Hand-over note: oil mist collector for shared machine-tool ducts

I visited a gearbox plant whose lathes and grinders share suction ducts. They need a floor-standing industrial oil mist collector for each group of machines, because oil haze is settling in the hall. Other plants have asked for the same, and I expect to sell 80 a year.

**Duty**
- At least 8,400 m³/h, with up to 0.8 kPa lost in the customer's ducts. Fewer machines run at night, so the flow must be adjustable.
- The air carries cutting oil, coolant and some chips, 16 hours a day, in a hall at 10 to 40 °C.
- Cleaned air may return to the hall: the last stage must stop at least 85% at 0.3 µm.
- Collected oil returns by gravity, while running, to a floor-level tank. The hose has a 1½ in pipe thread.

**Fit**
- With doors shut: 3.1 m long, 2.0 m deep and 3.4 m high. Dry mass 1,400 kg at most, for the hall crane.
- The inlet duct is 610 wide x 356 high, centred 820 mm above the floor. It may arrive at either end.
- The exhaust duct rises from a ring 568 mm across, with twelve M10 bolts on 534 mm.
- Supply is 460 V, three-phase, 60 Hz, 25 A continuous. The floor takes M20 anchors.

**Service**
- One person changes the main filters from the aisle side without tools, pulling no more than 150 N and lifting no more than 25 kg.
- Lockable isolation, a stop button, and guards to ISO 13857.

**Making it**
Our sheet-metal shop builds it. The paint booth takes pieces up to 2.7 x 1.2 x 1.2 m, and this volume won't pay for press dies or moulds. Works cost should stay under $22,000.

## Design

**What the air and the suction ask**

I size for 9,340 m³/h, or 2.6 m³/s, a tenth above the request. Through the 610 x 356 duct that is 12 m/s. Spread over the cabinet's plan it rises at only 1.5 m/s, so chips and large drops can fall out before any filter.

The pressure budget is 3 kPa: 1.5 for spent main filters, 0.8 for the ducts, and the rest for the first and last stages. The cabinet's worst case is a closed damper at full speed. A wheel with a 90 m/s rim then makes about half of 1.2 x 90², or 5 kPa. Walls, doors and seals must stand that, which isn't shown yet: stress and bending of the door rails and the widest wall panels have to be worked out before release.

**Three bays in a row, with the blower behind**

A 610 mm square final filter is rated at 3,400 m³/h. Two bays would put 4,200 through each even at the requested flow. Four bays of 800 make a body of 3.2 m, which is too long. Three bays give 2.4 m and 3,113 m³/h each.

The blower could sit on the roof, clear of the floor. But from scroll bottom to outlet ring it measures 1,187 mm, and on a 2,712 mm body that reaches 3.9 m. I hang it on the back wall, with its outlet upward. The height is then 3,041 mm, and the doors keep the aisle side. The price is an overhang, so the four M20 anchors are essential.

**Filters that let the oil run down**

Air enters a sump and rises through a washable mesh screen in each bay. It then passes inward through an upright pleated cartridge, 610 mm across and 635 high, and upward through a final filter. Cartridges lying down would hold oil in their lower pleats. Upright, they drain along the folds.

Each cartridge has 416 pleats and 22.8 m² of media, so air crosses the media at 38 mm/s. The final filters are bought, rated 95% at 0.3 µm. The middle one stands in front of 12% of the blower's inlet, which I accept for the lower body.

**Getting oil out against suction**

The sump floor falls 3.9 degrees to a valley 560 mm above the ground. That height pays for a trap without a pump: from the valley to the trap's weir is 411 mm, and 0.411 m x 870 kg/m³ x 9.81 balances 3.5 kPa. Above that a check valve holds the seal, and oil waits in the sump. A strainer with 5 mm slots keeps the larger chips out. The trap comes off at a union below the ball valve.

This also settles how to adjust the flow. Throttling the inlet with a damper raises the suction in the cabinet, while slowing the motor lowers it. I use an inverter.

**Lifting a cartridge onto its seat**

The cartridge seals upward against the tube sheet. Squeezing its sponge gasket from 10 to 7 mm takes about 1,400 N. Hand screws round the seat would put some of them behind the cartridge, out of reach, so a handle with a 32 mm crank raises a cradle and stops 14 degrees past centre, where the load holds it. Even if that force and a cartridge soaked to 64 kg both acted at the crank's full 32 mm, a hand 647 mm from the pivot would need about 100 N before friction.

Lowered, the handle's two arms become a track out through the 700 x 800 doorway. Each arm is 40 x 5 mm. With the soaked cartridge drawn right out, its centre lies 330 mm beyond the support: 628 N x 330 / 2 / 1,333 mm³ gives 78 N/mm².

**A wheel straight on the motor**

Belts need tensioning, so the wheel sits on the motor shaft. At 3,500 rpm a 490 mm wheel gives the 90 m/s. A four-pole motor would need a wheel and scroll twice as large, and the scroll is already 932 mm across.

The air should take up 2.6 m³/s x 4.15 kPa = 10.8 kW, within an 11.2 kW motor. The supply then carries about 22 A. The next size, 15 kW, would take some 29 A at full load and break the 25 A limit.

Twelve backward-curved aluminium blades are welded between a backplate and a spun shroud. The wheel leaves through the 548 mm scroll opening, together with the motor and its plate. The inlet cone goes in last from the other side and floats 3 mm each way, so it can be centred with feelers to a 3 mm gap. A bolted guard with 40 mm openings keeps hands over 250 mm from the wheel.

**Thin walls with ribs**

The bays are 3 mm sheet. Making the three shells of 5 mm would add about 100 kg. Instead each bay has four wall ribs of about 1.2 kg. The sump's end walls are 5 mm, because they are also the legs. Behind the blower, two 50 mm square tubes carry its overhang into the deck and the roof.

**What the shop makes and buys**

A one-piece cabinet would not enter the paint booth. Sump, bays and plenum are therefore separate weldments, stacked on sponge with M8 bolts; M10 bolts join the bays side by side. Steel spacers hold the sponge at 4 mm, and 11 mm holes absorb welding error.

At 80 a year almost everything is laser cut and folded, with no dies. Painted S235 replaces stainless steel to hold the cost; only small wet parts are stainless. One spun cap serves both ends of each cartridge, so a single mandrel makes 480 a year. Pins and bosses are turned. The lift's rails, cradle and handle are zinc plated, since paint would wear where they slide.

Bought parts include the motor, taper bush, inverter and switchgear, gauges, hinges, latches, media, final filters, valves and pipe fittings.

**Order of assembly**

1. Weld, leak-test and paint the sump; bolt on the inlet, and a blank at the other end.
2. Bolt on the bays, then the control box and the plenum.
3. Build the blower on the bench: motor and wheel go in first, then the cone. Bolt it to the plenum, and fit the guard from inside.
4. Run conduit and wires.
5. Fit lifts, screens, cartridges and final filters; hang the doors, connect the gauge hoses, and fit the valve and trap.

**Check against the brief**

- Flow of 8,400 m³/h with 0.8 kPa in the ducts: to be tested. The wheel is estimated at 3.2 kPa, less 0.15 for guard and spool.
- Adjustable flow: met, by the inverter. It must skip bands near 1,320, 1,590 and 2,170 rpm, where the blower is expected to sway.
- Last stage 85%: met on the filter's 95% rating.
- Size: met, within 3.1 x 2.0 x 3.4 m, at 2,811 x 1,813 x 3,041 mm over inlet stub, box locks, door stops and motor.
- Mass 1,400 kg: to be tested; estimated at 1,160 kg.
- Supply 25 A: met, at a calculated 22 A.
- Oil return while running: met up to 3.5 kPa of suction; missed with the dampers shut at full speed. A pressure switch on the sump must slow the motor to 2,600 rpm before that limit: 5 x (2,600 / 3,500)² = 2.8 kPa, a fifth below it because the 5 is an estimate, at the cost of some flow. I still have to work out a tapping that oil can't block and that suits the duct at either end, the cable's way to a free input of the inverter, and when the motor may speed up again without hunting.
- Duct at either end, exhaust ring, drain thread and M20 anchors: met; both end walls are drilled alike round a 610 x 356 mm opening centred at 820 mm, the ring is 568 mm across with twelve 11 mm holes on 534 mm, the trap's upper tee has a 1½ in pipe socket for the hose, and the feet have 22 mm holes.
- Filter change from the aisle without tools: met, by T-handle latches and the lift's handle. Motor and wheel come out at the back.
- Pull of 150 N: to be tested, as friction is not in the 100 N. Drawing out a soaked cartridge counts too, and passes only if its friction on the arms is below 150 / 628 = 0.24.
- Lift of 25 kg: to be tested. A dry cartridge is estimated at 19 kg, and the oil left after draining is unknown. Of the 45 kg of oil in a soaked one only 6 may stay for a lift by hand, so each collector comes with a bought lift trolley for 100 kg, not in the model yet, which takes spent cartridges off the arms; it adds to the works cost. Its two forks are 600 mm long, at most 45 mm thick and 350 mm wide over both, to pass over the grip and between the arms, and they rise to 1.3 m to clear the arms' horns.
- Isolation, stop button and guards: met, with a lockable switch, a latching button and the 40 mm mesh, over 250 mm from the wheel where ISO 13857 asks for 200, once the exhaust duct closes the outlet.
- 16 hours a day at 10 to 40 °C: to be tested; a fan should hold the control box about 8 K above the hall.
- Paint booth: met; the longest weldment is 2,436 mm, against 2.7 m, and the tallest, the sump, is 1,056 mm, against 1.2 m.
- Works cost: not costed; material, labour, bought parts and the trolley have to be added up against the $22,000 before release. Painted steel, repeated bays, dieless forming and the direct drive serve it.

One more weak spot is the motor on its plate. With a 15 mm doubler and a 5 mm frame it would rock at about 3,900 rpm, only a tenth above top speed. To rock a fifth above it, the whole must be (4,200 / 3,900)² = 1.16 times as stiff. The doubler is therefore 18 mm, which makes it and the 8 mm plate at least (26 / 23)³ = 1.44 times as stiff, and the frame is 8 mm, 1.6 times as stiff; together they add 7 kg. That is enough if half of the give lies in them: 0.5 + 0.5 / 1.44 = 0.85, below 1 / 1.16 = 0.86. The scroll's share of the give is unknown, so a tap test must prove it.

I have yet to draw the pressure switch and the lift trolley into the model below. I won't release it without them.

design.py (build123d, millimetres) builds the pieces and their assembly, and ends with product, the parts list, where each made piece names the folder of its shop programs. Part 1 of 6:

FILE: design.py
"""Three-bay oil mist collector: sump on its stand, filter bays, clean-air plenum, direct-drive blower and control box.

The inlet is at -x, the blower at -y and the doors at +y. The blower draws 9,340 m3/h through sump, screens, cartridges and
afterfilters; the oil runs back to the sump and leaves by a trap. The cabinet is ribbed for the blower's shut-off suction of 5 kPa.
"""
from math import atan2, cos, degrees, hypot, radians, sin, sqrt, tan

from build123d import *


# Stock
SHEET, LIGHT, PLATE, THICK = 3, 2, 5, 8
GASKET_T, TAPE = 2.5, 2  # sealing tape and soft flat gaskets: free, and as squeezed by a fifth
SPONGE, SPONGE_W, SEAL_GAP, SEAL_WALL = 10, 20, 7, 2.5  # nitrile sponge: free height, width, height as squeezed, wall of the hollow door profile
M4, M5, M6, M8, M10 = 4, 5, 6, 8, 10
M4_CLEAR, M5_CLEAR, M6_CLEAR, M8_CLEAR, M10_CLEAR = 4.5, 5.5, 6.6, 9, 11
HEXAGONS = {5: (8, 3.5), 6: (10, 4), 6.35: (11.1, 4), 8: (13, 5.3), 10: (16, 6.4), 12.7: (19.05, 8)}  # across flats, head height
NUT_HEIGHTS = {6: (5.2, 7), 10: (8.4, 11.4)}  # of the hexagon, and over the nylon ring
FLANGE_HEADS = {6: (14.2, 6.6), 8: (18, 8.1)}  # diameter and height
WASHER_T, SPACER_D, CHAMFER, CORNER_R = 2.5, 20, 1, 4
SPACER_GRIP = 0.8  # a gasket's holes are this much under the spacers, which so stay in it during fitting
RIB_W, RIB_NOSE, RIB_GAP, SNIPE, SLING_HOLE = 40, 10, 12, 10, 22  # ribs stand on edge; their ends run out and clear the seal welds
ANGLE, ANGLE_T, POST, POST_WALL = 25, 4, 50, 5  # rolled angle and square tube
STUD_COLLAR, STUD_CLEAR, SHORT_STUD = 9, 9.5, 16  # weld studs ISO 13918 PT M8
WELD_NUTS = {8: (10.5, 14, 6.5)}  # DIN 929: hole for the pilot, across flats, height
PILLAR_D, PILLAR_STUD, RELIEF_D, RELIEF_W = 20, 16, 6, 2.5  # turned posts for wing nuts
CLINCH_D = 5.4  # shank of a self-clinching nut M4
WELD_PLAY = 0.2  # of a bar that is welded into a hole

# Body
BAY_W, DEPTH = 800, 724
LENGTH = 3 * BAY_W
BAYS = (-BAY_W, 0, BAY_W)
END, SIDE = LENGTH / 2, DEPTH / 2
SUMP_TOP, BAY_H, SHOULDER_Z, ROOF_Z = 1056, 908, 2478, 2712
JOINT_T, JOINT_GAP, JOINT_SPACER_D = 6, 4, 21  # the sponge under and over the bays: free, and as its steel spacers leave it
BAY_Z = SUMP_TOP + JOINT_GAP
PLENUM_Z = BAY_Z + BAY_H + JOINT_GAP
IN_X, IN_Y = BAY_W / 2 - SHEET, SIDE - SHEET  # inner faces of a bay
RIM_W, RIM_PITCH, RIM_HOLE = 50, 265, 11  # the wide holes take up what the welding leaves
RIM_INSET, RIM_YS = 20, (-130, 130)  # the bolts along a bay's sides
RIM_Y = IN_Y - RIM_W / 2
RIM_XS = [x + k * RIM_PITCH for x in BAYS for k in (-1, 0, 1)]
RIM_BOLTS = [(x, s * RIM_Y) for s in (-1, 1) for x in RIM_XS] + [(x + s * (BAY_W / 2 - RIM_INSET), y) for s in (-1, 1) for x in BAYS for y in RIM_YS]

# Stand and sump
LEG_W, LEG_Y, ARCH_Z = 63, 283, 430
END_WINDOW = [(94, 498), (293, 498), (293, 200)]
FOOT, ANCHOR_HOLE = 80, 22  # for M20 anchors, without which it tips toward the blower at 6 degrees
SKIRT_Z, TRUSS_TOP, TRUSS_FOOT, TRUSS_ARCH, ARCH_R = 550, 608, 6, 274, 600
TRUSS_WINDOWS = [[(1050, SKIRT_Z), (280, SKIRT_Z), (168, 346)], [(1092, 488), (232, 283), (1092, 86)]]
TRUSS_MIDDLE = [(-186, SKIRT_Z), (-70, 324), (70, 324), (186, SKIRT_Z)]
SUMP_X, SUMP_Y = END - PLATE, SIDE - PLATE
FLOOR_HIGH, FLOOR_LOW, VALLEY_W = 636, 560, 140
TIE_W, TIE_H, LEDGE_W, LEDGE_T = 80, 40, 40, 2 * SHEET
FLOOR_FALL = degrees(atan2(FLOOR_HIGH - FLOOR_LOW, SUMP_X + SHEET - VALLEY_W / 2))
FLOOR_RIBS, SUMP_RIB_W, SUMP_RIB_H, SUMP_RIB_EAR = (330, 730), 50, 455, 95  # the floor's ribs lie this far up its slope
STRAINER, STRAINER_T, STRAINER_Y, STRAINER_SLOT, STRAINER_SLOTS = (120, 160, 28), 1.5, 240, 5, (9, 13)
STRAINER_POST_H = STRAINER[2] - STRAINER_T
INLET_W, INLET_H, INLET_Z = 610, 356, 820
INLET_FLANGE, INLET_COLLAR, DRIVE_EDGE = (712, 472), 66, 13
INLET_BOLTS = [(u, s * 207) for s in (-1, 1) for u in (-201, -67, 67, 201)] + [(s * 328, v) for s in (-1, 1) for v in (-207, -69, 69, 207)]
DRAIN_Y, DRAIN_D, DRAIN_BORE, DRAIN_PITCH = 280, 47.8, 40, 2.309  # R 1 1/2, in reach from the door side
COUPLING_D, COUPLING_L, DRAIN_GRIP, DRAIN_BAR_W = 58, 40, 18, 110
COUPLING_Z = FLOOR_LOW - SHEET - THICK - COUPLING_L
DRAIN_PIPE_D, DRAIN_PIPE_WALL, DRAIN_THREAD, DRAIN_GAUGE, PIPE_TAPER = 48.3, 4, 23, 12.7, 1 / 16  # ISO 7-1: taper R threads in parallel Rp sockets
DROP_PIPE_L, TRAP_NIPPLE_L = 252, 50  # 411 of oil drain against a suction of 3.5 kPa; beyond that the check valve keeps the seal
FITTING_D, FITTING_R, FITTING_SOCKET_D, FITTING_SOCKET_L, PLUG_SQUARE = 52, 30, 60, 20, 22  # malleable iron, EN 10242
VALVE_L, VALVE_DEEP, VALVE_FLATS, VALVE_BALL, VALVE_STEM, VALVE_NECK, VALVE_H, VALVE_REACH = 97, 19, 55, 62, 12, 50, 76, 150
PIPE_UNION_L, PIPE_UNION_SEAT, PIPE_UNION_CONE, PIPE_UNION_THREAD = 95, 40, 4, 65.71  # taper-seat union EN 10242 U12, drawn up by a G 2 1/4 nut
TAIL_COLLAR, TAIL_FLATS, RING_NUT_FLATS, RING_NUT_BORE, RING_NUT_GRIP, RING_NUT_LIP = (62, 6), 49, 74, 57, 14, 6
CHECK_D, CHECK_WALL, CHECK_FLOOR, CHECK_ROOF, CHECK_R, CHECK_SEAT, CHECK_BORE = 72, 3, -26, 36, 10, -24, 34  # swing check valve
FLAP_T, FLAP_ARM, FLAP_PIN, FLAP_AT, FLAP_SWING = 4, 14, 4, (-17, 29), 80
CHECK_STOP = CHECK_D / 2 + VALVE_DEEP - DRAIN_GRIP
PIPE_STOP = FITTING_R + FITTING_SOCKET_L - DRAIN_GRIP  # from a fitting's middle to the pipe's end
TRAP_STEP = TRAP_NIPPLE_L + 2 * PIPE_STOP

# Filter bay: heights are above its lower edge
SIDE_BOLT_PITCH, SIDE_BOLT_LOW, SIDE_BOLT_HIGH = 258, 42, 886
SIDE_BOLT_YS = (-SIDE_BOLT_PITCH, 0, SIDE_BOLT_PITCH)
OPENING_W, OPENING_H, SILL = 700, 800, 62
TUBE_SHEET, PORT_D, RIB_X, RIB_Y, RIB_H = 864, 480, 280, 235, 30
WALL_RIB_L, WALL_RIB_X = 770, 210
TAP_AT = (340, 190)  # pressure tap in the tube sheet and the deck
STANDPIPE_H, STANDPIPE_DEEP, STANDPIPE_PORT_Z = 32, 25, 21  # over the tube sheet's underside
RAIL_W, RAIL_H, RAIL_STEP, SEAT_W, KEEPER_L = 74, 42, 27, 25, 680
SCREEN_W, SCREEN_L, SCREEN_H, SCREEN_T, SCREEN_RIM, SCREEN_BAR, SCREEN_CELLS = 690, 2 * IN_Y, 26, 1, 25, 12, 5
PAD_H, GRID_PLAY, TRAY_RETURN = SCREEN_H - SCREEN_T - SHEET, 1, 16  # the grid's rear edge lies 14 under the tray's return flange
SCREEN_RIB_L, SCREEN_RIB_H = 658, 25  # ribs and return flange pass between the keepers
CELL_W, CELL_L = ((size - 2 * SCREEN_RIM + SCREEN_BAR) / SCREEN_CELLS for size in (SCREEN_W, SCREEN_L))
PULL_L, PULL_W, PULL_H, PULL_FOOT, PULL_Z = 120, 18, 22, 30, 12
PULL_SCREWS = [(s * (PULL_L / 2 + PULL_FOOT - 3 * M4), PULL_Z) for s in (-1, 1)]

# Cartridge and its lift
CART_D, CART_BORE, CART_H, CART_Y, CART_SEAL_D = 610, 490, 635, -35, 550
CAP_T, CAP_SKIRT, LINER_T, OUTER_LINER_D = 1, 12, 0.8, 604
INNER_LINER_D, INNER_LINER_T = 502, 1.5  # it bears three times the blower's shut-off suction before it buckles
LINER_H, SLOT_COLUMNS, SLOT_ROWS, SLOT_PITCH, SLOT_WEB = CART_H - 2 * CAP_T, 28, 5, 118, 12
PLEATS, PLEAT_FOLD, PLEAT_PLAY = 416, 10, 0.4  # 22.8 m2 of media between the pottings
DOME_H, DOME_FLAT, DOME_RIM, DOME_R, DOME_PLAY = 60, 65, 14, 6, 2.5  # the lower cap's cone
POT_H, POT_BED = 10, 2  # depth of the resin in each cap, and what of it lies under the pleats' ends
WEEP_SLOT, WEEP_Z = (30, 16), 12  # at the foot of both liners
GASKET_FORCE = 1400  # newtons, to squeeze the cartridge's gasket by 30%
CART_Z = TUBE_SHEET - SEAL_GAP - CART_H
BAR_H, BAR_X, ARM_X, LIFT_X = 40, 180, 186, 192  # support bars, handle arms and the lift's rails lie side by side
CRANK_Y, CRANK_Z = 280, CART_Z - BAR_H / 2  # the pins by which the handle carries the cradle
CRANK, PAST_CENTRE, ARM_SWING = 32, 14, 92
PIVOT_Y, PIVOT_Z = CRANK_Y + CRANK * sin(radians(PAST_CENTRE)), CRANK_Z - CRANK * cos(radians(PAST_CENTRE))
LOWERED_Y, LOWERED_Z = PIVOT_Y + CRANK * sin(radians(ARM_SWING - PAST_CENTRE)), PIVOT_Z + CRANK * cos(radians(ARM_SWING - PAST_CENTRE))
LIFT_ROD_D, LIFT_ROD_Y, RAMP, BAR_TAIL, BAR_TOE = 20, -295, 45, 30, (17, 24)  # the bars' upturned tails ride up this rod
LIFT_ROD_Z = CART_Z - BAR_H - LIFT_ROD_D / 2
CRADLE_TILT = 0.6  # lowered, the cradle falls 24 in front and 18 behind
ROD_D, ROD_HOLE, CLIP_GROOVE, CLIP_T = 12, 12.2, 9, 1.1
PIN_HEAD_D, PIN_HEAD_H, PIN_TIP, GROOVE_W = 18, 3, 5, 1.3
PIN_GRIP = ARM_X - BAR_X + PLATE + 0.5
CRADLE_TIES, TOOTH_W, EAR_W = (-230, 200), 42, 30
TOOTH_Y, CART_FRONT = (CART_Y + s * sqrt((CART_D / 2) ** 2 - (x - PLATE / 2) ** 2) for s, x in ((-1, LIFT_X), (1, ARM_X)))  # where the lower cap crosses rails and arms
ARM_L, HORN_W, HORN_H, ARM_ANGLE = 615, 30, 25, ARM_SWING - CRADLE_TILT
GRIP_D, GRIP_VENT, GRIP_OFFSET = 25, 4, 48  # 30 stay free for the fingers between grip and cartridge
GUIDE_L, GUIDE_H, GUIDE_PLAY, GUIDE_FLARE, GUIDE_FOOT = 200, 40, 3, 30, 25
BRACKET_Y, BRACKET_H, REAR_BRACKET = 340, 36, (400, 80)
BRACKET_TOP = LOWERED_Z - BAR_H / 2 - (BRACKET_Y + PLATE - LOWERED_Y) * tan(radians(CRADLE_TILT))
LIFT_SET, LIFT_STUD_L = 3, 20  # the lift's slots let it be set this far up or down, with a dummy cartridge
LIFT_PAD, LIFT_PAD_Y = (220, 88), SHEET - IN_Y  # on the back wall
LIFT_STUDS = [(u * 90, v * 24) for v in (-1, 1) for u in (-1, 1)]
BRACKET_EAR, LIFT_BOLTS, LIFT_SEAT_L = 95, (-40, -80), 120  # behind the front bracket
LIFT_FLOAT = 6  # the seats' slots take up this much fore or aft, between the welded lift and the welded bay
SHIM_L, SHIM_T = 70, 2  # between front bracket and seat; a thinner or thicker one takes up what the welding leaves
LIFT_SEAT_Y, LIFT_SEAT_Z = sum(LIFT_BOLTS) / 2, BRACKET_TOP - BRACKET_H / 2

# Clean-air plenum: heights are above its lower edge
PLENUM_H, SHOULDER = ROOF_Z - PLENUM_Z, ROOF_Z - SHOULDER_Z
EAVE = PLENUM_H - SHOULDER
LUG_W, LUG_TOP, LUG_CORNER, LUG_HOLE, LUG_HOLE_Z = 116, 733, 38, 42, 688
SHACKLE_AT = (1112, 680)  # on the blower's side the lifting eyes lie beside the struts
HATCH_L, HATCH_W, HATCH_H = 300, 280, 16
DECK, UPPER_OPENING_H, BULKHEAD_WEB, BULKHEAD_R = 112, 350, 70, 60
FINAL, FINAL_H, FINAL_PORT, FINAL_PORT_R, FINAL_Y = 610, 96, 560, 6, 40  # afterfilter, for 3,110 m3/h each; it is shallow, so that most of the blower's inlet lies free above it
STUD_X, STUD_Y, FILTER_POST_H = 332, 292, SEAL_GAP + FINAL_H
HOLD_L, HOLD_W, HOLD_X, HOLD_H = 690, 34, 286, 30  # the hold-down's cross bar and its two arms
HOOK_REACH, HOOK_RELIEF, HOOK_WINDOW, BACK_STOP = 12, 130, (14, 34), (64, 22, FILTER_POST_H + 51)
FINAL_GUIDE_L, FINAL_FLARE, FINAL_FLARE_L, FINAL_PLAY = 535, 20, 48, 3
HEADROOM = PLENUM_H - SHEET - DECK
POST_X, POST_VENT, ROOF_RIB_XS = 300, 6, (-700, 0, 700)
GUARD, GUARD_R, GUARD_MESH, GUARD_WEB, GUARD_CIRCLE = 500, 100, 40, 5, 590  # the mesh lies 250 from the wheel

# Doors: width and height of the skin, then of the opening, and how far the opening's middle lies above the skin's
DOOR_W = 756  # a door's free edge swings 7 clear of its open neighbour
MAIN_DOOR = (DOOR_W, 884, OPENING_W, OPENING_H, 15)
UPPER_DOOR = (DOOR_W, 412, OPENING_W, UPPER_OPENING_H, 4)
BOX_DOOR = (420, 790, 350, 720, 0)
STILE_W, STILE_H, STILE_WALL, STILE_R, DOOR_EDGE = 25, 15, 1.5, 2, 21
DOOR_FACE = SEAL_GAP + STILE_H + LIGHT
DOOR_SWING, BOX_SWING = 100, 170
DOOR_STOPS = (BAY_Z + 52, BAY_Z + TUBE_SHEET + SHEET, PLENUM_Z + DECK - (SHEET + THICK) / 2)  # where screen rail, tube sheet and deck back the wall
STOP_W, STOP_REACH, STOP_ROOT, STOP_NECK, STOP_R = 36, 70, 60, 10, 8
DOOR_LUG, DOOR_LUG_AT, DOOR_LUG_FACE = (30, 15, 20), 70, DOOR_FACE - 2 * LIGHT  # on top of each inner door, this far from its hinges
LUG_STOPS = (BAY_Z + BAY_H - THICK, 2472)  # above the next door, where rim and lintel back the wall
LUG_STOP_ROOT, LUG_STOP_REACH, LUG_STOP_NECK = 100, 85, 50
HINGE_L, HINGE_D, HINGE_PIN, HINGE_RING, HINGE_LAND, HINGE_INSET = 80, 14, 8, 1, 10, 70
LATCH_D, LATCH_FLATS, LATCH_INSET, LATCH_SQUARE, CAM_REACH = 22, 20, 30, 8, 45
LATCH_GRIP = DOOR_FACE + SHEET
MAIN_LATCHES, UPPER_LATCH = (-302, 175), -20
GAUGE_D, GAUGE_BACK, GAUGE_H, GAUGE_CIRCLE, GAUGE_PORTS, BARB_L = 121, 114, 48, 100, 44, 14
GAUGE_PORT_D, GAUGE_PITCH, GAUGE_DEEP, GAUGE_CLEAR = 9.73, 0.907, 8, 17  # two ports G1/8 in its back
UNION_FLATS, UNION_HEX, UNION_THREAD, UNION_D, UNION_H = 13, 5, 6, 11.8, 19  # what screws into them
DRIP_D, DRIP_BORE, DRIP_REACH, DRIP_DROP, DRIP_R = 8, 6, 50, 250, 24  # the cartridge gauge's drip leg
DRIP_SEAT, DRIP_NUT_FLATS, DRIP_NUT_H = 7, 14, 10  # its compression fitting
DIAL_D, DIAL_Z, DIAL_T, DIAL_PIVOT, DIAL_R, DIAL_SWEEP, LENS_D = 101, 38, 1, -30, 62, 80, 105
GAUGE_X, DOOR_GAUGE_Z, PLENUM_GAUGE_Z = 1020, 1768, 2555

# Blower: its own x is the product's, y is up, and z runs from the scroll's motor side toward the motor
FAN_Y, FAN_Z, SCROLL_W = -808, 2342, 310
SCROLL_TOP, SCROLL_RADII, SCROLL_FLAT, TONGUE = 327, (377, 432, 494), 6, 12
NECK_RIGHT, NECK_TOP = 35, 390
NECK_LEFT = NECK_RIGHT + SCROLL_RADII[0] - SCROLL_RADII[1] - SCROLL_FLAT - SCROLL_RADII[2]
NECK_X, NECK_L = (NECK_LEFT + NECK_RIGHT) / 2, NECK_RIGHT - NECK_LEFT
SCROLL_LOW = (NECK_LEFT + SCROLL_RADII[2] + SCROLL_FLAT / 2, SCROLL_TOP - SCROLL_RADII[0] - SCROLL_FLAT - SCROLL_RADII[1])
RING_D, RING_BORE, RING_CIRCLE, RING_BOLTS, RING_T = 650, 548, 610, 16, 15
SPOOL_BORE, GUSSET_W, GUSSET_PITCH, GUSSETS, SCROLL_RIBS, SCROLL_RIB_R = 480, 76, 45, 3, 5, 450  # where the scroll is wide, ribs run out over its back
SCROLL_RING_D, SCROLL_RING_BORE, DOUBLER_BORE, PILOT_D, PILOT_L = 634, 560, 110, 546, 30
DOUBLER_D, DOUBLER_T, COUNTERBORE_D = PILOT_D - 2 * PLATE, 18, 34
COUNTERBORE_DEEP = DOUBLER_T - THICK
SCROLL_INSIDE = SCROLL_W - THICK - PLATE
WALL_Z = FAN_Y + SIDE  # the plenum's wall, along the blower's axis
SPOOL_Z = WALL_Z + RING_T + TAPE + THICK
SPOOL_L = -SCROLL_W - SPOOL_Z
CONE_D, CONE_CIRCLE, CONE_BOLTS, CONE_MOUTH, CONE_L = 470, 444, 8, 344, 152
CONE_SEAT, CONE_HOLE, CONE_WASHER = 422, 15, (23, 8.4, 4)  # the cone floats 3 each way in the scroll's back and on its studs
CONE_BELL, CONE_WAIST, CONE_RADII = 386, (158, 122), (20, 50)  # a venturi with a throat of 319
# At 3,500 rpm the blade tips run at 89 m/s and lie 25 degrees off the rim: 2.6 m3/s take up 4.15 kPa and 10.8 kW, of which 77% leave 3.2 kPa, with 75 N/mm2 in the welds.
# Guard and spool take 0.15 kPa of that, so that 3 remain for filters and ducts.
WHEEL_D, WHEEL_Z, WHEEL_TIP, WHEEL_EYE, SHROUD_SLOPE, SHROUD_H, SHROUD_R = 490, -30, 96, 350, 12, 44, 18
WHEEL_T, SHROUD_T, BLADE_T, SPUN_EYE = 6, 6, 5, 348
BLADES, BLADE_R, BLADE_OFFSET = 12, 247.5, 106  # backward curved: the radius of their outer face, and its centre's way from the axis
BLADE_HEEL, BLADE_SEAM, BLADE_TIP = 44, 49, 76  # degrees about that centre, from the axis
HUB_D, HUB_SPIGOT, SPIGOT_PLAY, HUB_CHAMFER = 130, 100, 0.2, 6
BUSH_D, BUSH_L, BUSH_TAPER, BUSH_FLANGE_D, BUSH_FLANGE_T, BUSH_GAP = 55.55, 31.8, 1 / 16, 81, 14.3, 3.2  # flanged taper bush QD SD
BUSH_CIRCLE, BUSH_SCREW, BUSH_PITCH, BUSH_SCREW_L = 68.3, 6.35, 1.27, 31.75  # three screws 1/4-20
SHAFT_D, SHAFT_L, JOURNAL_D, JOURNAL_L, KEY, KEY_L, KEY_Z = 41.275, 95.25, 45, 60, 9.525, 60, -60  # NEMA 254TC shaft
FACE_CIRCLE, FACE_RIM, FACE_BOLT, FACE_PITCH = 184.15, 215.9, 12.7, 1.954  # NEMA 254TC face, 4 x 1/2-13
FACE_CLEAR, FACE_BOLT_L, FACE_DEEP, LOCK_WASHER_T = 13.5, 38.1, 22, 3
SHAFT_HOLE, SHAFT_SEAL_D, SHAFT_SEAL_BORE, SHAFT_SEAL_CIRCLE = 46, 90, 41.7, 72
MOTOR_Z = TAPE + THICK
MOTOR_D, FINS_FROM, FINS_TO, COWL_D, COWL_R, MOTOR_L = 296, 108, 430, 362, 50, 538
FIN_D, FIN_T, FIN_PITCH, SIDE_FINS, MOTOR_PAD_W = 354, 9, 34, (-90, -62, 90), 84
TIE_CIRCLE, COWL_SEAT, TIE_TIP, MOTOR_EYE_Z, GREASE_Z = 318, 522, 548, 264, 465
RATING_Z, RATING_H, RATING_FROM, RATING_ARC = 172, 74, 144, 30
BOSS_ASIDE, BOSS_PITCH, RIVET_D = 3 * FIN_PITCH, 58, 3
MOTOR_FOOT, FOOT_SPAN, FOOT_T, FOOT_HOLES = 158.75, 324, 20, [(s * 127, 135 + z) for s in (-1, 1) for z in (0, 209.55, 254)]  # NEMA 254T and 256T
TERMINAL_BOX, TERMINAL_AT, TERMINAL_R, BOX_WALL, TERMINAL_ENTRY = (165, 96, 126), (4, 236, 268), 18, 5, -8
LID_JOINT, LID_SCREW, LID_EAR, TOOTHED_T = 13, 68, 77, 0.7  # of the terminal box, from its middle
REGISTER_D, REGISTER_BORE = 250, FACE_RIM + 0.05
STIFFENER, STIFFENER_H, STIFFENER_HOLE, STIFFENER_SLOT, STIFFENER_PITCH = 425, 76, 40, (86, 38), 260
TRANSITION_T, TRANSITION_Z, TRANSITION_RISE, OUTLET_D, OUTLET_BAND, OUTLET_FLANGE_D = 1, 330, 272, 486, 30, 568
TRANSITION_BENDS, TRANSITION_R, TRANSITION_CORNER = 40, 10, 21  # its round is rolled in light steps, a quarter at a time
TRANSITION_COLLAR, TRANSITION_SEAT = NECK_TOP - TRANSITION_Z, 10  # the seat lies inside the collar's upper edge
TRANSITION_SCREW_Z, TRANSITION_SCREW_XS, TRANSITION_SCREW_YS = 13, (-92, 92), (-138, -52, 52, 138)
OUTLET_CIRCLE, OUTLET_BOLTS = 534, 12
PIPE_D, PIPE_BORE, PIPE_PITCH, PIPE_GAUGE, SCROLL_TRAP_W = 20.96, 14.9, 1.814, 8.2, 78  # R 1/2 scroll drain
SPOUT_Z, SPOUT_L, SPOUT_TURN, PORT_DEEP = 37, 30, 30, 15  # the scroll trap's outlet, behind its riser
NIPPLE_D, NIPPLE_HOLE, NIPPLE_Z, NIPPLE_L, NIPPLE_THREAD, NIPPLE_RUNOUT = 21.3, 21.5, -230, 72, 16, 3

# Conduit and control box
STRUT, STRUT_L, STRUT_WALL, STRUT_MOUTH, STRUT_LIP, STRUT_X, STRUT_Z = 41, 325, 2.5, 22, 7, 1157, 2532
NUT_GROOVE, STRUT_BOLT_ZS = 1.5, (618, 688)
CONDUIT_D, CONDUIT_BORE, CONDUIT_Z, CONDUIT_END, CONDUIT_R = 22, 19, 2744, -1220, 100
CONDUIT_Y = -SIDE - 2 * STRUT - CONDUIT_D / 2
TEE_X, TEE_HALF, TEE_DROP, SOCKET, FLEX_D, ENTRY = -722, 80, 85, 20, 26, 25
BOX_W, BOX_H, BOX_D, BOX_Y, BOX_Z, STRAP_W = 450, 800, 300, SIDE_BOLT_PITCH / 2, BAY_Z + (SIDE_BOLT_LOW + SIDE_BOLT_HIGH) / 2, 40
BOX_X, ENTRY_Z, BOX_LOCKS = END + PLATE, 130, (-220, 220)
ENTRY_ASIDE = 130  # both entries lie beside the inverter
ENTRY_X, ENTRY_Y = BOX_X + ENTRY_Z, BOX_Y + ENTRY_ASIDE
ENTRY_FLATS, ENTRY_SEAL, ENTRY_GROOVE = 36, (27, 2), (32, 26.6, 1.5)  # the hub in the box's roof, its O-ring and the groove that squeezes it by a quarter
PANEL_W, PANEL_H, PANEL_BOSS, PANEL_STAND, PANEL_SCREW, PANEL_BOLTS = 340, 710, 16, 10, M6, (310, 680)
PANEL_Z = LIGHT + PANEL_STAND + PLATE
VFD_W, VFD_H, VFD_D, VFD_SINK, VFD_HOLES, VFD_AT = 180, 330, 232, 81, (160, 315.6), (-55, 145)  # 100 are free above and below its heat sink
VFD_FAN, VFD_FAN_L, KEYPAD, KEYPAD_Y = 78, 25, (72, 110, 5), 66
VFD_LOW, POWER_ROW, CONTROL_ROW, POLE_PITCH, SIGNAL_PITCH = 15 - VFD_H / 2, 100, 185, 17.8, 6  # its terminals
SIGNAL_POLES, SIGNAL_XS, SCREEN_TIE = (2, 3, 2, 4), (-45, -15, 15, 45), 50  # run input, speed input, lamp output and safe torque off
DIN_L, DIN_AT, DIN_STOP, DIN_H = 230, (-18, -215), 8, 7.5  # top-hat rail EN 60715 35 x 7.5
MAIN_BREAKER, CONTROL_BREAKER, SUPPLY_UNIT = (3 * POLE_PITCH, 85, 68, 45, 44), (2 * POLE_PITCH, 85, 68, 45, 44), (54, 90, 76, 60, 60)  # width, height, depth, nose, shoulder
FEED_BLOCK, FEED_TIER = (36, 85, 52, 45, 44), 15
DIN_ROW = (DIN_STOP, FEED_BLOCK[0], MAIN_BREAKER[0], CONTROL_BREAKER[0], SUPPLY_UNIT[0], DIN_STOP)
DIN_XS = [DIN_AT[0] - sum(DIN_ROW) / 2 + sum(DIN_ROW[:k]) + width / 2 for k, width in enumerate(DIN_ROW)]
DIN_SCREWS = [(DIN_AT[0] + s * (DIN_L / 2 - 10), DIN_AT[1]) for s in (-1, 1)]
WIREWAY_W, WIREWAY_H, WIREWAY_T, WIREWAY_BARB, FINGER_PITCH, FINGER_GAP, FINGER_ROOT = 40, 60, 1.5, 0.6, 20, 12, 10
WIREWAY_L, CROSS_DUCT_X = 220, -5
LOW_DUCT, HIGH_DUCT = (DIN_AT[1] + s * (WIREWAY_L - WIREWAY_W) / 2 for s in (-1, 1))
SIDE_DUCT_X = CROSS_DUCT_X + (WIREWAY_L + WIREWAY_W) / 2
DUCT_FIXINGS = [(s * 90, 0) for s in (-1, 1)]
EARTH_BAR, EARTH_AT, EARTH_PITCH = 12, (65, -345), 20
EARTH_SCREWS = [(EARTH_AT[0] + s * 2.5 * EARTH_PITCH, EARTH_AT[1]) for s in (-1, 1)]
BOX_BOND, WALL_BOND, DOOR_BOND, FRAME_BOND = (-315, 60), (10, 245), (-158, 10), 40  # earth studs
P_CLIP_D, P_CLIP_T, P_CLIP_ARM, P_CLIPS = 10, 1.2, 12, [(80, 40), (80, 240)]
SUPPLY_D, GLAND_H, GLAND_THREAD = 13.4, 27, 8
SWITCH_Z, ISOLATOR_Y, SWITCH_YS = 160, -235, (-90, -30, 30, 90)  # on the box's side that faces the doors
SWITCH_D, SWITCH_HOLE, SWITCH_NOTCH, SWITCH_NECK = 22, 22.5, (24.1, 3.2), 13  # IEC 60947-5-1
ISOLATOR, ISOLATOR_DEEP, ISOLATOR_HOLES, ISOLATOR_BORE, ISOLATOR_PLATE, CONTACTS_DEEP = 58, 50, 48, 12, 4, 47
VENT, VENT_CUT, VENT_HOLES, VENT_Y, VENT_DEEP, VENT_FAN = 255, 224, 238, 260, 107, 153  # 135 m3/h carry the inverter's 345 W off with a rise of 8 K
FLEX_R, FLEX_ARC, FLEX_CLIP_AT, FLEX_CLIP_T, FLEX_CLIP_ARM, CONNECTOR_NECK = 370, (-90, -22.5), (-60, -30), 2.5, 26, 16  # it is clipped to the plenum's wall, round the blower's pad
FLEX_TOP, FLEX_HANG, FLEX_SWEEP = (TEE_X, CONDUIT_Y, CONDUIT_Z - TEE_DROP), 550, 460
FLEX_LEAD, FLEX_CREST = 360, (520, -400, 2680)

UP = (Align.CENTER, Align.CENTER, Align.MIN)
DOWN = (Align.CENTER, Align.CENTER, Align.MAX)
LEFT, RIGHT, BACK, FRONT, BELOW, ABOVE = (-1, 0, 0), (1, 0, 0), (0, -1, 0), (0, 1, 0), (0, 0, -1), (0, 0, 1)


# Features that many pieces share

def outline(points, radius=0):
    """A polygon through the points, with rounded corners if a radius is given."""
    turning = sum(a[0] * b[1] - b[0] * a[1] for a, b in zip(points, [*points[1:], points[0]]))
    with BuildSketch() as sketch:
        Polygon(*(points if turning > 0 else points[::-1]), align=None)
        if radius:
            fillet(sketch.vertices(), radius)
    return sketch.sketch


def bent(points, t, radii=None):
    """The section of a bent sheet: one face runs through the points and the metal lies to its left. The inner radii are t unless given."""
    near = [Vector(p) for p in points]
    ways = [(b - a).normalized() for a, b in zip(near, near[1:])]
    lefts = [Vector(-way.Y, way.X) for way in ways]
    far = [p + (a + b) * (t / (1 + a.dot(b))) for p, a, b in zip(near, [lefts[0], *lefts], [*lefts, lefts[-1]])]
    with BuildSketch() as sketch:
        Polygon(*near, *far[::-1], align=None)
        for k, radius in enumerate(radii or [t] * (len(near) - 2), 1):
            outer, inner = (near[k], far[k]) if ways[k - 1].cross(ways[k]).Z > 0 else (far[k], near[k])
            fillet(sketch.vertices().sort_by_distance(outer)[0], radius + t)
            fillet(sketch.vertices().sort_by_distance(inner)[0], radius)
    return sketch.sketch


def channel(width, height, t, radius=None):
    """A U section with its back on y = 0."""
    return bent([(-width / 2, height), (-width / 2, 0), (width / 2, 0), (width / 2, height)], t, [radius or t] * 2)


def pan(width, length, height, t):
    """A tray on z = 0 with four edges folded up and relieved corners."""
    notch = 2 * t + 1
    with BuildPart() as tray:
        extrude(Plane.XZ * channel(width, height, t), length / 2 - notch, both=True)
        extrude(Plane.YZ * channel(length, height, t), width / 2 - notch, both=True)
    return tray.part


def holes(places, d, plane=Plane.XY, depth=LENGTH):
    """Holes square to the plane, to that depth on either side of it."""
    with Locations(plane), Locations(*places):
        Cylinder(d / 2, 2 * depth, mode=Mode.SUBTRACT)


def windows(places, width, height, radius, plane=Plane.XY):
    """Cut-outs with round corners, right through."""
    with BuildSketch(plane) as sketch, Locations(*places):
        RectangleRounded(width, height, radius)
    extrude(sketch.sketch, LENGTH, both=True, mode=Mode.SUBTRACT)


def circle_of(d, count, start=None):
    """Places on a bolt circle; they straddle the axes unless a first angle is given."""
    angles = [radians((180 / count if start is None else start) + k * 360 / count) for k in range(count)]
    return [(d / 2 * cos(a), d / 2 * sin(a)) for a in angles]


def corners_of(width, height, middle=(0, 0)):
    return [(middle[0] + u * width / 2, middle[1] + v * height / 2) for v in (-1, 1) for u in (-1, 1)]


def row_of(count, pitch, v):
    return [((k - (count - 1) / 2) * pitch, v) for k in range(count)]


def facing(point, way):
    return Plane(point, z_dir=way).location


def mirrored(points):
    return [(-u, v) for u, v in points[::-1]]


def ring(d, bore, height, bolts=(), bolt_d=0):
    with BuildPart() as part:
        with BuildSketch():
            Circle(d / 2)
            Circle(bore / 2, mode=Mode.SUBTRACT)
        extrude(amount=height)
        if bolts:
            holes(bolts, bolt_d)
    return part.part


def flat(length, width, t, bolts=(), bolt_d=0, radius=0):
    with BuildPart() as part:
        Box(length, width, t, align=UP)
        if radius:
            fillet(part.edges().filter_by(Axis.Z), radius)
        if bolts:
            holes(bolts, bolt_d)
    return part.part


def pipe(path, d, bore):
    with BuildPart() as part:
        with BuildSketch(Plane(path @ 0, z_dir=path % 0)):
            Circle(d / 2)
            if bore:
                Circle(bore / 2, mode=Mode.SUBTRACT)
        sweep(path=path)
    return part.part


def rib(length):
    """Stiffens the flat wall that lies on y = 0."""
    half = [(length / 2, 0), (length / 2, RIB_NOSE), (length / 2 - RIB_W, RIB_W)]
    with BuildPart() as part:
        extrude(outline([*half, *mirrored(half)]), PLATE / 2, both=True)
    return part.part


def angle_bar(length):
    """Its heel is the z axis."""
    with BuildPart() as part:
        extrude(outline([(0, 0), (ANGLE, 0), (ANGLE, ANGLE_T), (ANGLE_T, ANGLE_T), (ANGLE_T, ANGLE), (0, ANGLE)]), length)
    return part.part


def square_tube(length):
    with BuildPart() as part:
        with BuildSketch():
            RectangleRounded(POST, POST, 2 * POST_WALL)
            RectangleRounded(POST - 2 * POST_WALL, POST - 2 * POST_WALL, POST_WALL, mode=Mode.SUBTRACT)
        extrude(amount=length / 2, both=True)
    return part.part


def run_of(points, radius):
    """A centre line of straights and bends."""
    with BuildLine() as line:
        FilletPolyline(*points, radius=radius)
    return line.wire()


def spun(points, t, *radii):
    with BuildPart() as part:
        revolve(Plane.XZ * bent(points, t, radii), Axis.Z)
    return part.part


# Stand and sump

def make_end_frame():
    """End wall, two legs and their braces in one folded plate; its outer face is x = 0."""
    with BuildPart() as frame:
        extrude(Plane.XY.offset(PLATE) * bent([(LEG_W, SIDE), (0, SIDE), (0, -SIDE), (LEG_W, -SIDE)], PLATE), SUMP_TOP - PLATE)
        for cut in (outline([(-LEG_Y, 0), (LEG_Y, 0), (0, ARCH_Z)], 3), outline(END_WINDOW, 3), outline(mirrored(END_WINDOW), 3)):
            extrude(Plane.YZ * cut, PLATE, mode=Mode.SUBTRACT)
        windows([(0, INLET_Z)], INLET_W, INLET_H, LIGHT, Plane.YZ)
        holes([(u, INLET_Z + v) for u, v in INLET_BOLTS], WELD_NUTS[M8][0], Plane.YZ)
    return frame.part


def make_foot_pad():
    """The corner under the leg's bend is rounded like it, and the opposite one about the anchor."""
    with BuildPart() as pad:
        Box(FOOT, FOOT, PLATE, align=UP)
        for s, radius in ((1, FOOT / 2), (-1, 2 * PLATE)):
            fillet(pad.edges().filter_by(Axis.Z).sort_by_distance((s * FOOT, s * FOOT))[0], radius)
        holes([(0, 0)], ANCHOR_HOLE)
    return pad.part


def make_sump_wall():
    """Its outer face is y = 0; the flange turns inward, and ends at the ledges."""
    with BuildPart() as wall:
        extrude(Plane.YZ * bent([(SUMP_Y - IN_Y + RIM_W, 0), (0, 0), (0, SKIRT_Z - SUMP_TOP)], SHEET), SUMP_X - PLATE, both=True)
        with GridLocations(2 * SUMP_X - LEDGE_W, 0, 2, 1):
            Box(LEDGE_W, 2 * RIM_W, 2 * LEDGE_T, mode=Mode.SUBTRACT)
        holes([(x, SUMP_Y - RIM_Y) for x in RIM_XS], RIM_HOLE)
    return wall.part


def make_sump_floor():
    """Falls from both ends to the drain valley at z = 0."""
    rise, reach = FLOOR_HIGH - FLOOR_LOW, SUMP_X + SHEET
    with BuildPart() as floor:
        extrude(Plane.XZ * bent([(reach, rise), (VALLEY_W / 2, 0), (-VALLEY_W / 2, 0), (-reach, rise)], SHEET), SUMP_Y, both=True)
        with BuildSketch():
            RectangleRounded(2 * SUMP_X, 2 * SUMP_Y, PLATE)
            with Locations((0, -SUMP_Y), (0, SUMP_Y)):
                Rectangle(2 * (SUMP_X - PLATE), 2 * SHEET, mode=Mode.SUBTRACT)
        extrude(amount=2 * rise, both=True, mode=Mode.INTERSECT)
        holes([(0, DRAIN_Y)], DRAIN_BORE)
    return floor.part


def make_truss():
    half = [(END - LEG_W, TRUSS_TOP), (END - LEG_W, TRUSS_FOOT)]
    with BuildPart() as truss:
        with BuildSketch() as sketch:
            add(outline([*half, (0, TRUSS_ARCH), *mirrored(half)]))
            fillet(sketch.vertices().sort_by_distance((0, TRUSS_ARCH))[0], ARCH_R)
            for window in (*TRUSS_WINDOWS, *map(mirrored, TRUSS_WINDOWS), TRUSS_MIDDLE):
                add(outline(window, 3), mode=Mode.SUBTRACT)
        extrude(amount=PLATE)
    return truss.part


def make_sump_tie():
    with BuildPart() as tie:
        extrude(Plane.XZ * channel(TIE_W, TIE_H, SHEET), IN_Y - RIM_W, both=True)
        holes([(s * RIM_INSET, y) for s in (-1, 1) for y in RIM_YS], RIM_HOLE)
    return tie.part


def make_sump_ledge():
    """Fills the end frame from leg to leg, so that the seal is backed in the corners."""
    with BuildPart() as ledge:
        Box(LEDGE_W, 2 * SUMP_Y, LEDGE_T, align=(Align.MIN, Align.CENTER, Align.MAX))
        fillet(ledge.edges().filter_by(Axis.Z).group_by(Axis.X)[0], PLATE)
        holes([(RIM_INSET - PLATE, y) for y in RIM_YS], RIM_HOLE)
    return ledge.part


def make_sump_rib():
    """Ties the wall at x = 0 to its flange and the cross tie at y = 0; the sump is slung by the holes of all four."""
    ear = SUMP_RIB_EAR
    with BuildPart() as knee:
        extrude(outline([(SNIPE, 0), (ear, 0), (ear, -ear), (SUMP_RIB_W, -2 * ear), (SUMP_RIB_W, SUMP_RIB_W - SUMP_RIB_H), (RIB_NOSE, -SUMP_RIB_H), (0, -SUMP_RIB_H), (0, -SNIPE)]),
                PLATE / 2, both=True)
        holes([(ear - 1.5 * SLING_HOLE, -TIE_H - SLING_HOLE)], SLING_HOLE)
    return knee.part


def make_floor_rib():
    """Lies under the floor, so that nothing dams the oil."""
    return angle_bar(2 * (SUMP_Y - SHEET - RIB_GAP))


def make_drain_strainer():
    """Stands upside down over the drain and keeps chips out of the trap; its side slots reach the floor."""
    width, length, height = STRAINER
    pitch = 2 * STRAINER_SLOT
    with BuildPart() as strainer:
        add(pan(*STRAINER, STRAINER_T))
        with BuildSketch(), GridLocations(width / 2 - pitch, pitch, 2, STRAINER_SLOTS[1]):
            SlotOverall(width / 4, STRAINER_SLOT)
        extrude(amount=STRAINER_T, mode=Mode.SUBTRACT)
        for plane, count in zip((Plane.XZ, Plane.YZ), STRAINER_SLOTS):
            with BuildSketch(plane), Locations(*row_of(count, pitch, height)):
                SlotOverall(height, STRAINER_SLOT, rotation=90)
            extrude(amount=length, both=True, mode=Mode.SUBTRACT)
        holes([(0, 0)], M8_CLEAR)
    return strainer.part


def pillar(height):
    """A wing nut draws the work onto its shoulder."""
    with BuildPart() as post:
        Cylinder(PILLAR_D / 2, height, align=UP)
        with Locations((0, 0, height)):
            Cylinder(M8 / 2, PILLAR_STUD, align=UP)
            add(ring(M10, RELIEF_D, RELIEF_W), mode=Mode.SUBTRACT)
        chamfer(post.edges().sort_by(Axis.Z)[-1], CHAMFER)
    return post.part


def make_strainer_post():
    return pillar(STRAINER_POST_H)


def make_drain_bar():
    """Lies under the valley from wall to wall, and takes a knock on the trap."""
    return flat(DRAIN_BAR_W, 2 * (SUMP_Y - SHEET), THICK, [(0, DRAIN_Y)], DRAIN_BORE)


def make_drain_coupling():
    with BuildPart() as coupling:
        Cylinder(COUPLING_D / 2, COUPLING_L, align=UP)
        holes([(0, 0)], DRAIN_D)  # Rp 1 1/2 right through
        chamfer(coupling.faces().sort_by(Axis.Z)[0].outer_wire().edges(), CHAMFER)
    return coupling.part


def pipe_end(d, thread, gauge, length):
    """The outer line of a taper thread ISO 7-1, from the pipe's end; it reaches its size at the gauge length."""
    return [((thread - gauge * PIPE_TAPER) / 2, 0), (thread / 2, gauge), (thread / 2, length), (d / 2, length)]


def drain_pipe(length):
    """Threaded R 1 1/2 at both ends."""
    end = [(DRAIN_PIPE_D / 2 - DRAIN_PIPE_WALL, 0), *pipe_end(DRAIN_PIPE_D, DRAIN_D, DRAIN_GAUGE, DRAIN_THREAD)]
    with BuildPart() as part:
        revolve(Plane.XZ * outline([*end, *((r, length - z) for r, z in end[::-1])]), Axis.Z)
    return part.part


def make_drop_pipe():
    return drain_pipe(DROP_PIPE_L)


def make_trap_nipple():
    return drain_pipe(TRAP_NIPPLE_L)


def sockets(*ways):
    with Locations(*[facing(Vector(way) * FITTING_R, way) for way in ways]):
        add(ring(FITTING_SOCKET_D, DRAIN_D, FITTING_SOCKET_L))


def make_trap_tee():
    with BuildPart() as tee:
        for d, mode in ((FITTING_D, Mode.ADD), (DRAIN_BORE, Mode.SUBTRACT)):
            Cylinder(d / 2, 2 * FITTING_R, rotation=(0, 90, 0), mode=mode)
            Cylinder(d / 2 - 0.5, FITTING_R, align=UP, mode=mode)
        sockets(LEFT, ABOVE, RIGHT)
    return tee.part


def make_trap_elbow():
    with BuildLine(Plane.XZ) as bend:
        CenterArc((-FITTING_R, FITTING_R), FITTING_R, 270, 90)
    with BuildPart() as elbow:
        add(pipe(bend.wire(), FITTING_D, DRAIN_BORE))
        sockets(LEFT, ABOVE)
    return elbow.part


def make_trap_plug():
    """One is for cleaning the trap, the other for filling it."""
    with BuildPart() as plug:
        Cylinder(DRAIN_D / 2, DRAIN_GRIP + PLATE, align=UP)
        Box(PLUG_SQUARE, PLUG_SQUARE, 2 * DRAIN_GRIP + PLATE, align=UP)
        Cylinder(DRAIN_BORE / 2 - LIGHT, DRAIN_GRIP, align=UP, mode=Mode.SUBTRACT)
    return plug.part


def make_check_valve():
    """The oil flows toward +x."""
    with BuildPart() as body:
        for wall, mode in ((CHECK_WALL, Mode.ADD), (0, Mode.SUBTRACT)):
            with BuildSketch(Plane.XZ) as section:
                with Locations((0, CHECK_FLOOR - wall)):
                    Rectangle(CHECK_D / 2 - CHECK_WALL + wall, CHECK_ROOF - CHECK_FLOOR + 2 * wall, align=Align.MIN)
                fillet(section.vertices().sort_by_distance((CHECK_D, -CHECK_D))[0], CHECK_R)
            revolve(axis=Axis.Z, mode=mode)
        with Locations((0, 0, CHECK_ROOF + CHECK_WALL)):
            add(nut(0, PLUG_SQUARE, THICK))
        with Locations(*[facing(Vector(way) * CHECK_D / 2, way) for way in (LEFT, RIGHT)]):
            add(nut(DRAIN_D, VALVE_FLATS, VALVE_DEEP))
        add(check_necks())
        with Locations(facing((CHECK_SEAT, 0, 0), LEFT)):
            Cylinder(DRAIN_BORE / 2, CHECK_D / 2 + CHECK_SEAT, align=UP)  # seat
        holes([(0, 0)], CHECK_BORE, Plane.YZ)
        with Locations(Plane.XZ), Locations(FLAP_AT):
            Cylinder(FLAP_PIN, CHECK_D - 3 * CHECK_WALL)
            Cylinder(FLAP_PIN, FLAP_ARM + 0.4, mode=Mode.SUBTRACT)
            Cylinder(FLAP_PIN / 2, 2 * FLAP_ARM)
    return body.part


def check_necks():
    """Join the check valve's sockets to its bowl."""
    with BuildPart() as necks:
        Cylinder(DRAIN_PIPE_D / 2 + 1, CHECK_D, rotation=(0, 90, 0))
        Cylinder(CHECK_D / 2 - CHECK_WALL, CHECK_D, mode=Mode.SUBTRACT)
    return necks.part


def make_check_flap():
    """Hangs from its pin; the suction shuts it."""
    with BuildPart() as flap:
        with Locations(facing((CHECK_SEAT, 0, 0), RIGHT)):
            Cylinder(DRAIN_BORE / 2, FLAP_T, align=UP)
        with BuildSketch(Plane.XZ):
            with Locations((CHECK_SEAT + FLAP_T, 0)):
                Rectangle(FLAP_T, FLAP_AT[1], align=(Align.CENTER, Align.MIN))
            with Locations(FLAP_AT):
                Circle(1.5 * FLAP_PIN)
                Circle(FLAP_PIN / 2 + 0.05, mode=Mode.SUBTRACT)
        extrude(amount=FLAP_ARM / 2, both=True)
    return flap.part


def make_drain_valve():
    """Full-bore ball valve along x."""
    with BuildPart() as body:
        Cylinder(VALVE_BALL / 2 + 2.5, VALVE_L - 2 * VALVE_DEEP, rotation=(0, 90, 0))
        chamfer(body.edges().filter_by(GeomType.CIRCLE), 1.5)
        Cylinder(VALVE_STEM / 2 + 3.5, VALVE_NECK, align=UP)
        with Locations(*[facing(Vector(way) * (VALVE_L / 2 - VALVE_DEEP), way) for way in (LEFT, RIGHT)]):
            add(nut(DRAIN_D, VALVE_FLATS, VALVE_DEEP))
        holes([(0, 0)], DRAIN_BORE, Plane.YZ)
        Sphere(VALVE_BALL / 2 + 0.05, mode=Mode.SUBTRACT)
        Cylinder(VALVE_STEM / 2 + 0.05, VALVE_NECK, align=UP, mode=Mode.SUBTRACT)
    return body.part


def make_valve_lever():
    """With its stem and ball; along the pipe it is open."""
    with BuildPart() as lever:
        Sphere(VALVE_BALL / 2)
        Cylinder(VALVE_STEM / 2, VALVE_NECK + VALVE_STEM, align=UP)
        holes([(0, 0)], DRAIN_BORE, Plane.YZ)
        extrude(Plane.XZ * bent([(-11, VALVE_NECK), (16, VALVE_NECK), (38, VALVE_H - 4), (VALVE_REACH, VALVE_H - 4)], 4), 11, both=True)
        with Locations((0, 0, VALVE_NECK)):
            add(nut(0, 17, 10))
    return lever.part

def union_seat(mode):
    with Locations((0, 0, PIPE_UNION_SEAT)):
        Cone(DRAIN_BORE / 2 + 1, DRAIN_BORE / 2 + 1 + PIPE_UNION_CONE, PIPE_UNION_CONE, align=DOWN, mode=mode)


def make_union_socket():
    """Stays on the drop pipe when the trap is taken off; its mouth is z = 0 for all three parts of the union."""
    with BuildPart() as socket:
        add(nut(DRAIN_D, VALVE_FLATS, FITTING_SOCKET_L))
        with Locations((0, 0, FITTING_SOCKET_L)):
            add(ring(PIPE_UNION_THREAD, DRAIN_BORE, PIPE_UNION_SEAT - FITTING_SOCKET_L))
        union_seat(Mode.SUBTRACT)
    return socket.part


def make_union_tail():
    """Stays in the valve, and is the spout by which the sump is emptied into a pail."""
    with BuildPart() as tail:
        with Locations((0, 0, PIPE_UNION_SEAT)):
            Cylinder(TAIL_COLLAR[0] / 2, TAIL_COLLAR[1], align=UP)
            add(nut(0, TAIL_FLATS, PIPE_UNION_L - PIPE_UNION_SEAT - DRAIN_THREAD))
            Cylinder(DRAIN_D / 2, PIPE_UNION_L - PIPE_UNION_SEAT, align=UP)
        union_seat(Mode.ADD)
        holes([(0, 0)], DRAIN_BORE)
    return tail.part


def make_union_nut():
    with BuildPart() as part:
        with Locations((0, 0, PIPE_UNION_SEAT - RING_NUT_GRIP)):
            add(nut(RING_NUT_BORE, RING_NUT_FLATS, RING_NUT_GRIP + TAIL_COLLAR[1] + RING_NUT_LIP))
            Cylinder(PIPE_UNION_THREAD / 2, RING_NUT_GRIP + TAIL_COLLAR[1], align=UP, mode=Mode.SUBTRACT)
    return part.part


def make_inlet_blank():
    return flat(*INLET_FLANGE, SHEET, INLET_BOLTS, STUD_CLEAR, CORNER_R)


def inlet_frame(t):
    with BuildPart() as frame:
        add(flat(*INLET_FLANGE, t, INLET_BOLTS, STUD_CLEAR, CORNER_R))
        windows([(0, 0)], INLET_W, INLET_H, LIGHT)
    return frame.part


def make_inlet_flange():
    return inlet_frame(SHEET)


def make_inlet_gasket():
    return inlet_frame(GASKET_T)


def make_inlet_collar():
    """Top or bottom of the duct stub; the duct's S-slip goes over its edge."""
    return flat(INLET_W, INLET_COLLAR, LIGHT)


def make_duct_flange():
    """A side of the duct stub; a drive cleat holds the duct by its turned edge."""
    with BuildPart() as flange:
        extrude(Plane.XZ * bent([(DRIVE_EDGE, INLET_COLLAR), (0, INLET_COLLAR), (0, 0)], LIGHT), INLET_FLANGE[1] / 2, both=True)
    return flange.part


def make_joint_seal():
    """Runs round each bay, so that no air passes between their walls; a steel spacer lies in each hole."""
    with BuildPart() as seal:
        add(flat(LENGTH, DEPTH, JOINT_T, RIM_BOLTS, JOINT_SPACER_D - SPACER_GRIP, 2 * SHEET))
        windows([(x, 0) for x in BAYS], BAY_W - TIE_W, DEPTH - 2 * RIM_W, SHEET)
    return seal.part


def make_joint_spacer():
    return ring(JOINT_SPACER_D, 8.4, JOINT_GAP)


# Filter bay

def make_bay_shell():
    """Back and both sides; the holes bolt it to the next bay, and are plugged by bolts at the ends."""
    with BuildPart() as shell:
        extrude(bent([(-BAY_W / 2, IN_Y), (-BAY_W / 2, -SIDE), (BAY_W / 2, -SIDE), (BAY_W / 2, IN_Y)], SHEET), BAY_H)
        holes([(y, z) for y in SIDE_BOLT_YS for z in (SIDE_BOLT_LOW, SIDE_BOLT_HIGH)], M10_CLEAR, Plane.YZ)
    return shell.part


def make_bay_front():
    with BuildPart() as front:
        Box(BAY_W, BAY_H, SHEET, align=(Align.CENTER, Align.MIN, Align.MIN))
        windows([(0, SILL + OPENING_H / 2)], OPENING_W, OPENING_H, SHEET)
    return front.part


def make_bay_rim():
    """Runs from wall to wall, into the shell's corners."""
    with BuildPart() as rim:
        Box(2 * IN_X, RIM_W, THICK, align=UP)
        fillet(rim.edges().filter_by(Axis.Z).group_by(Axis.Y)[0], SHEET)
        holes(row_of(3, RIM_PITCH, 0), M8)
    return rim.part


def side_flange(t, hole):
    """Closes the flange between two rims; the wall's inner face is x = 0."""
    with BuildPart() as flange:
        Box(LEDGE_W - SHEET, 2 * (IN_Y - RIM_W), t, align=(Align.MIN, Align.CENTER, Align.MIN))
        holes([(RIM_INSET - SHEET, y) for y in RIM_YS], hole)
    return flange.part


def make_side_rim():
    return side_flange(THICK, M8)


def make_tube_sheet():
    """Divides dirty from clean air; the cartridge seals against its underside."""
    with BuildPart() as sheet:
        Box(2 * IN_X, 2 * IN_Y, SHEET, align=UP)
        fillet(sheet.edges().filter_by(Axis.Z).group_by(Axis.Y)[0], SHEET)
        holes([(0, CART_Y)], PORT_D)
        holes([TAP_AT], PANEL_BOSS + WELD_PLAY)
    return sheet.part


def make_tube_sheet_rib():
    """Its ends pass under the rims; the bay is slung by the holes."""
    step = IN_Y - RIM_W - SNIPE
    half = [(IN_Y - RIB_GAP, 0), (IN_Y - RIB_GAP, RIB_NOSE), (step, RIB_H), (step - RIB_H, 2 * RIB_H)]
    with BuildPart() as part:
        extrude(outline([*half, *mirrored(half)]), PLATE / 2, both=True)
        holes([(s * IN_Y / 2, RIB_H) for s in (-1, 1)], SLING_HOLE)
    return part.part


def make_tube_sheet_tie():
    """Keeps the front of the cartridge's seat flat."""
    return flat(2 * RIB_X - PLATE, RIB_H, PLATE)


def make_wall_rib():
    return rib(WALL_RIB_L)


def make_screen_rail():
    """Its upright leg lies on x = 0; the screen rests on the ledge at z = 0, and the step guides it."""
    step = IN_X - SCREEN_W / 2 - 1
    with BuildPart() as rail:
        extrude(Plane.XZ * bent([(RAIL_W, 0), (step, 0), (step, RAIL_STEP), (0, RAIL_STEP), (0, -RAIL_H)], SHEET), IN_Y - SHEET, both=True)
        holes([(y, SIDE_BOLT_LOW - SILL) for y in SIDE_BOLT_YS], M10_CLEAR, Plane.YZ)
    return rail.part


def make_screen_keeper():
    """Overhangs the rail's step, so that the air can't lift the screen."""
    return flat(SEAT_W, KEEPER_L, SHEET)


def make_screen_seat():
    return flat(2 * (IN_X - RAIL_W), SEAT_W, SHEET)


def screen_windows():
    """The bars between them carry the wet pad, and hold it down against the air."""
    windows([p for v, _ in row_of(SCREEN_CELLS, CELL_L, 0) for p in row_of(SCREEN_CELLS, CELL_W, v)], CELL_W - SCREEN_BAR, CELL_L - SCREEN_BAR, CORNER_R)
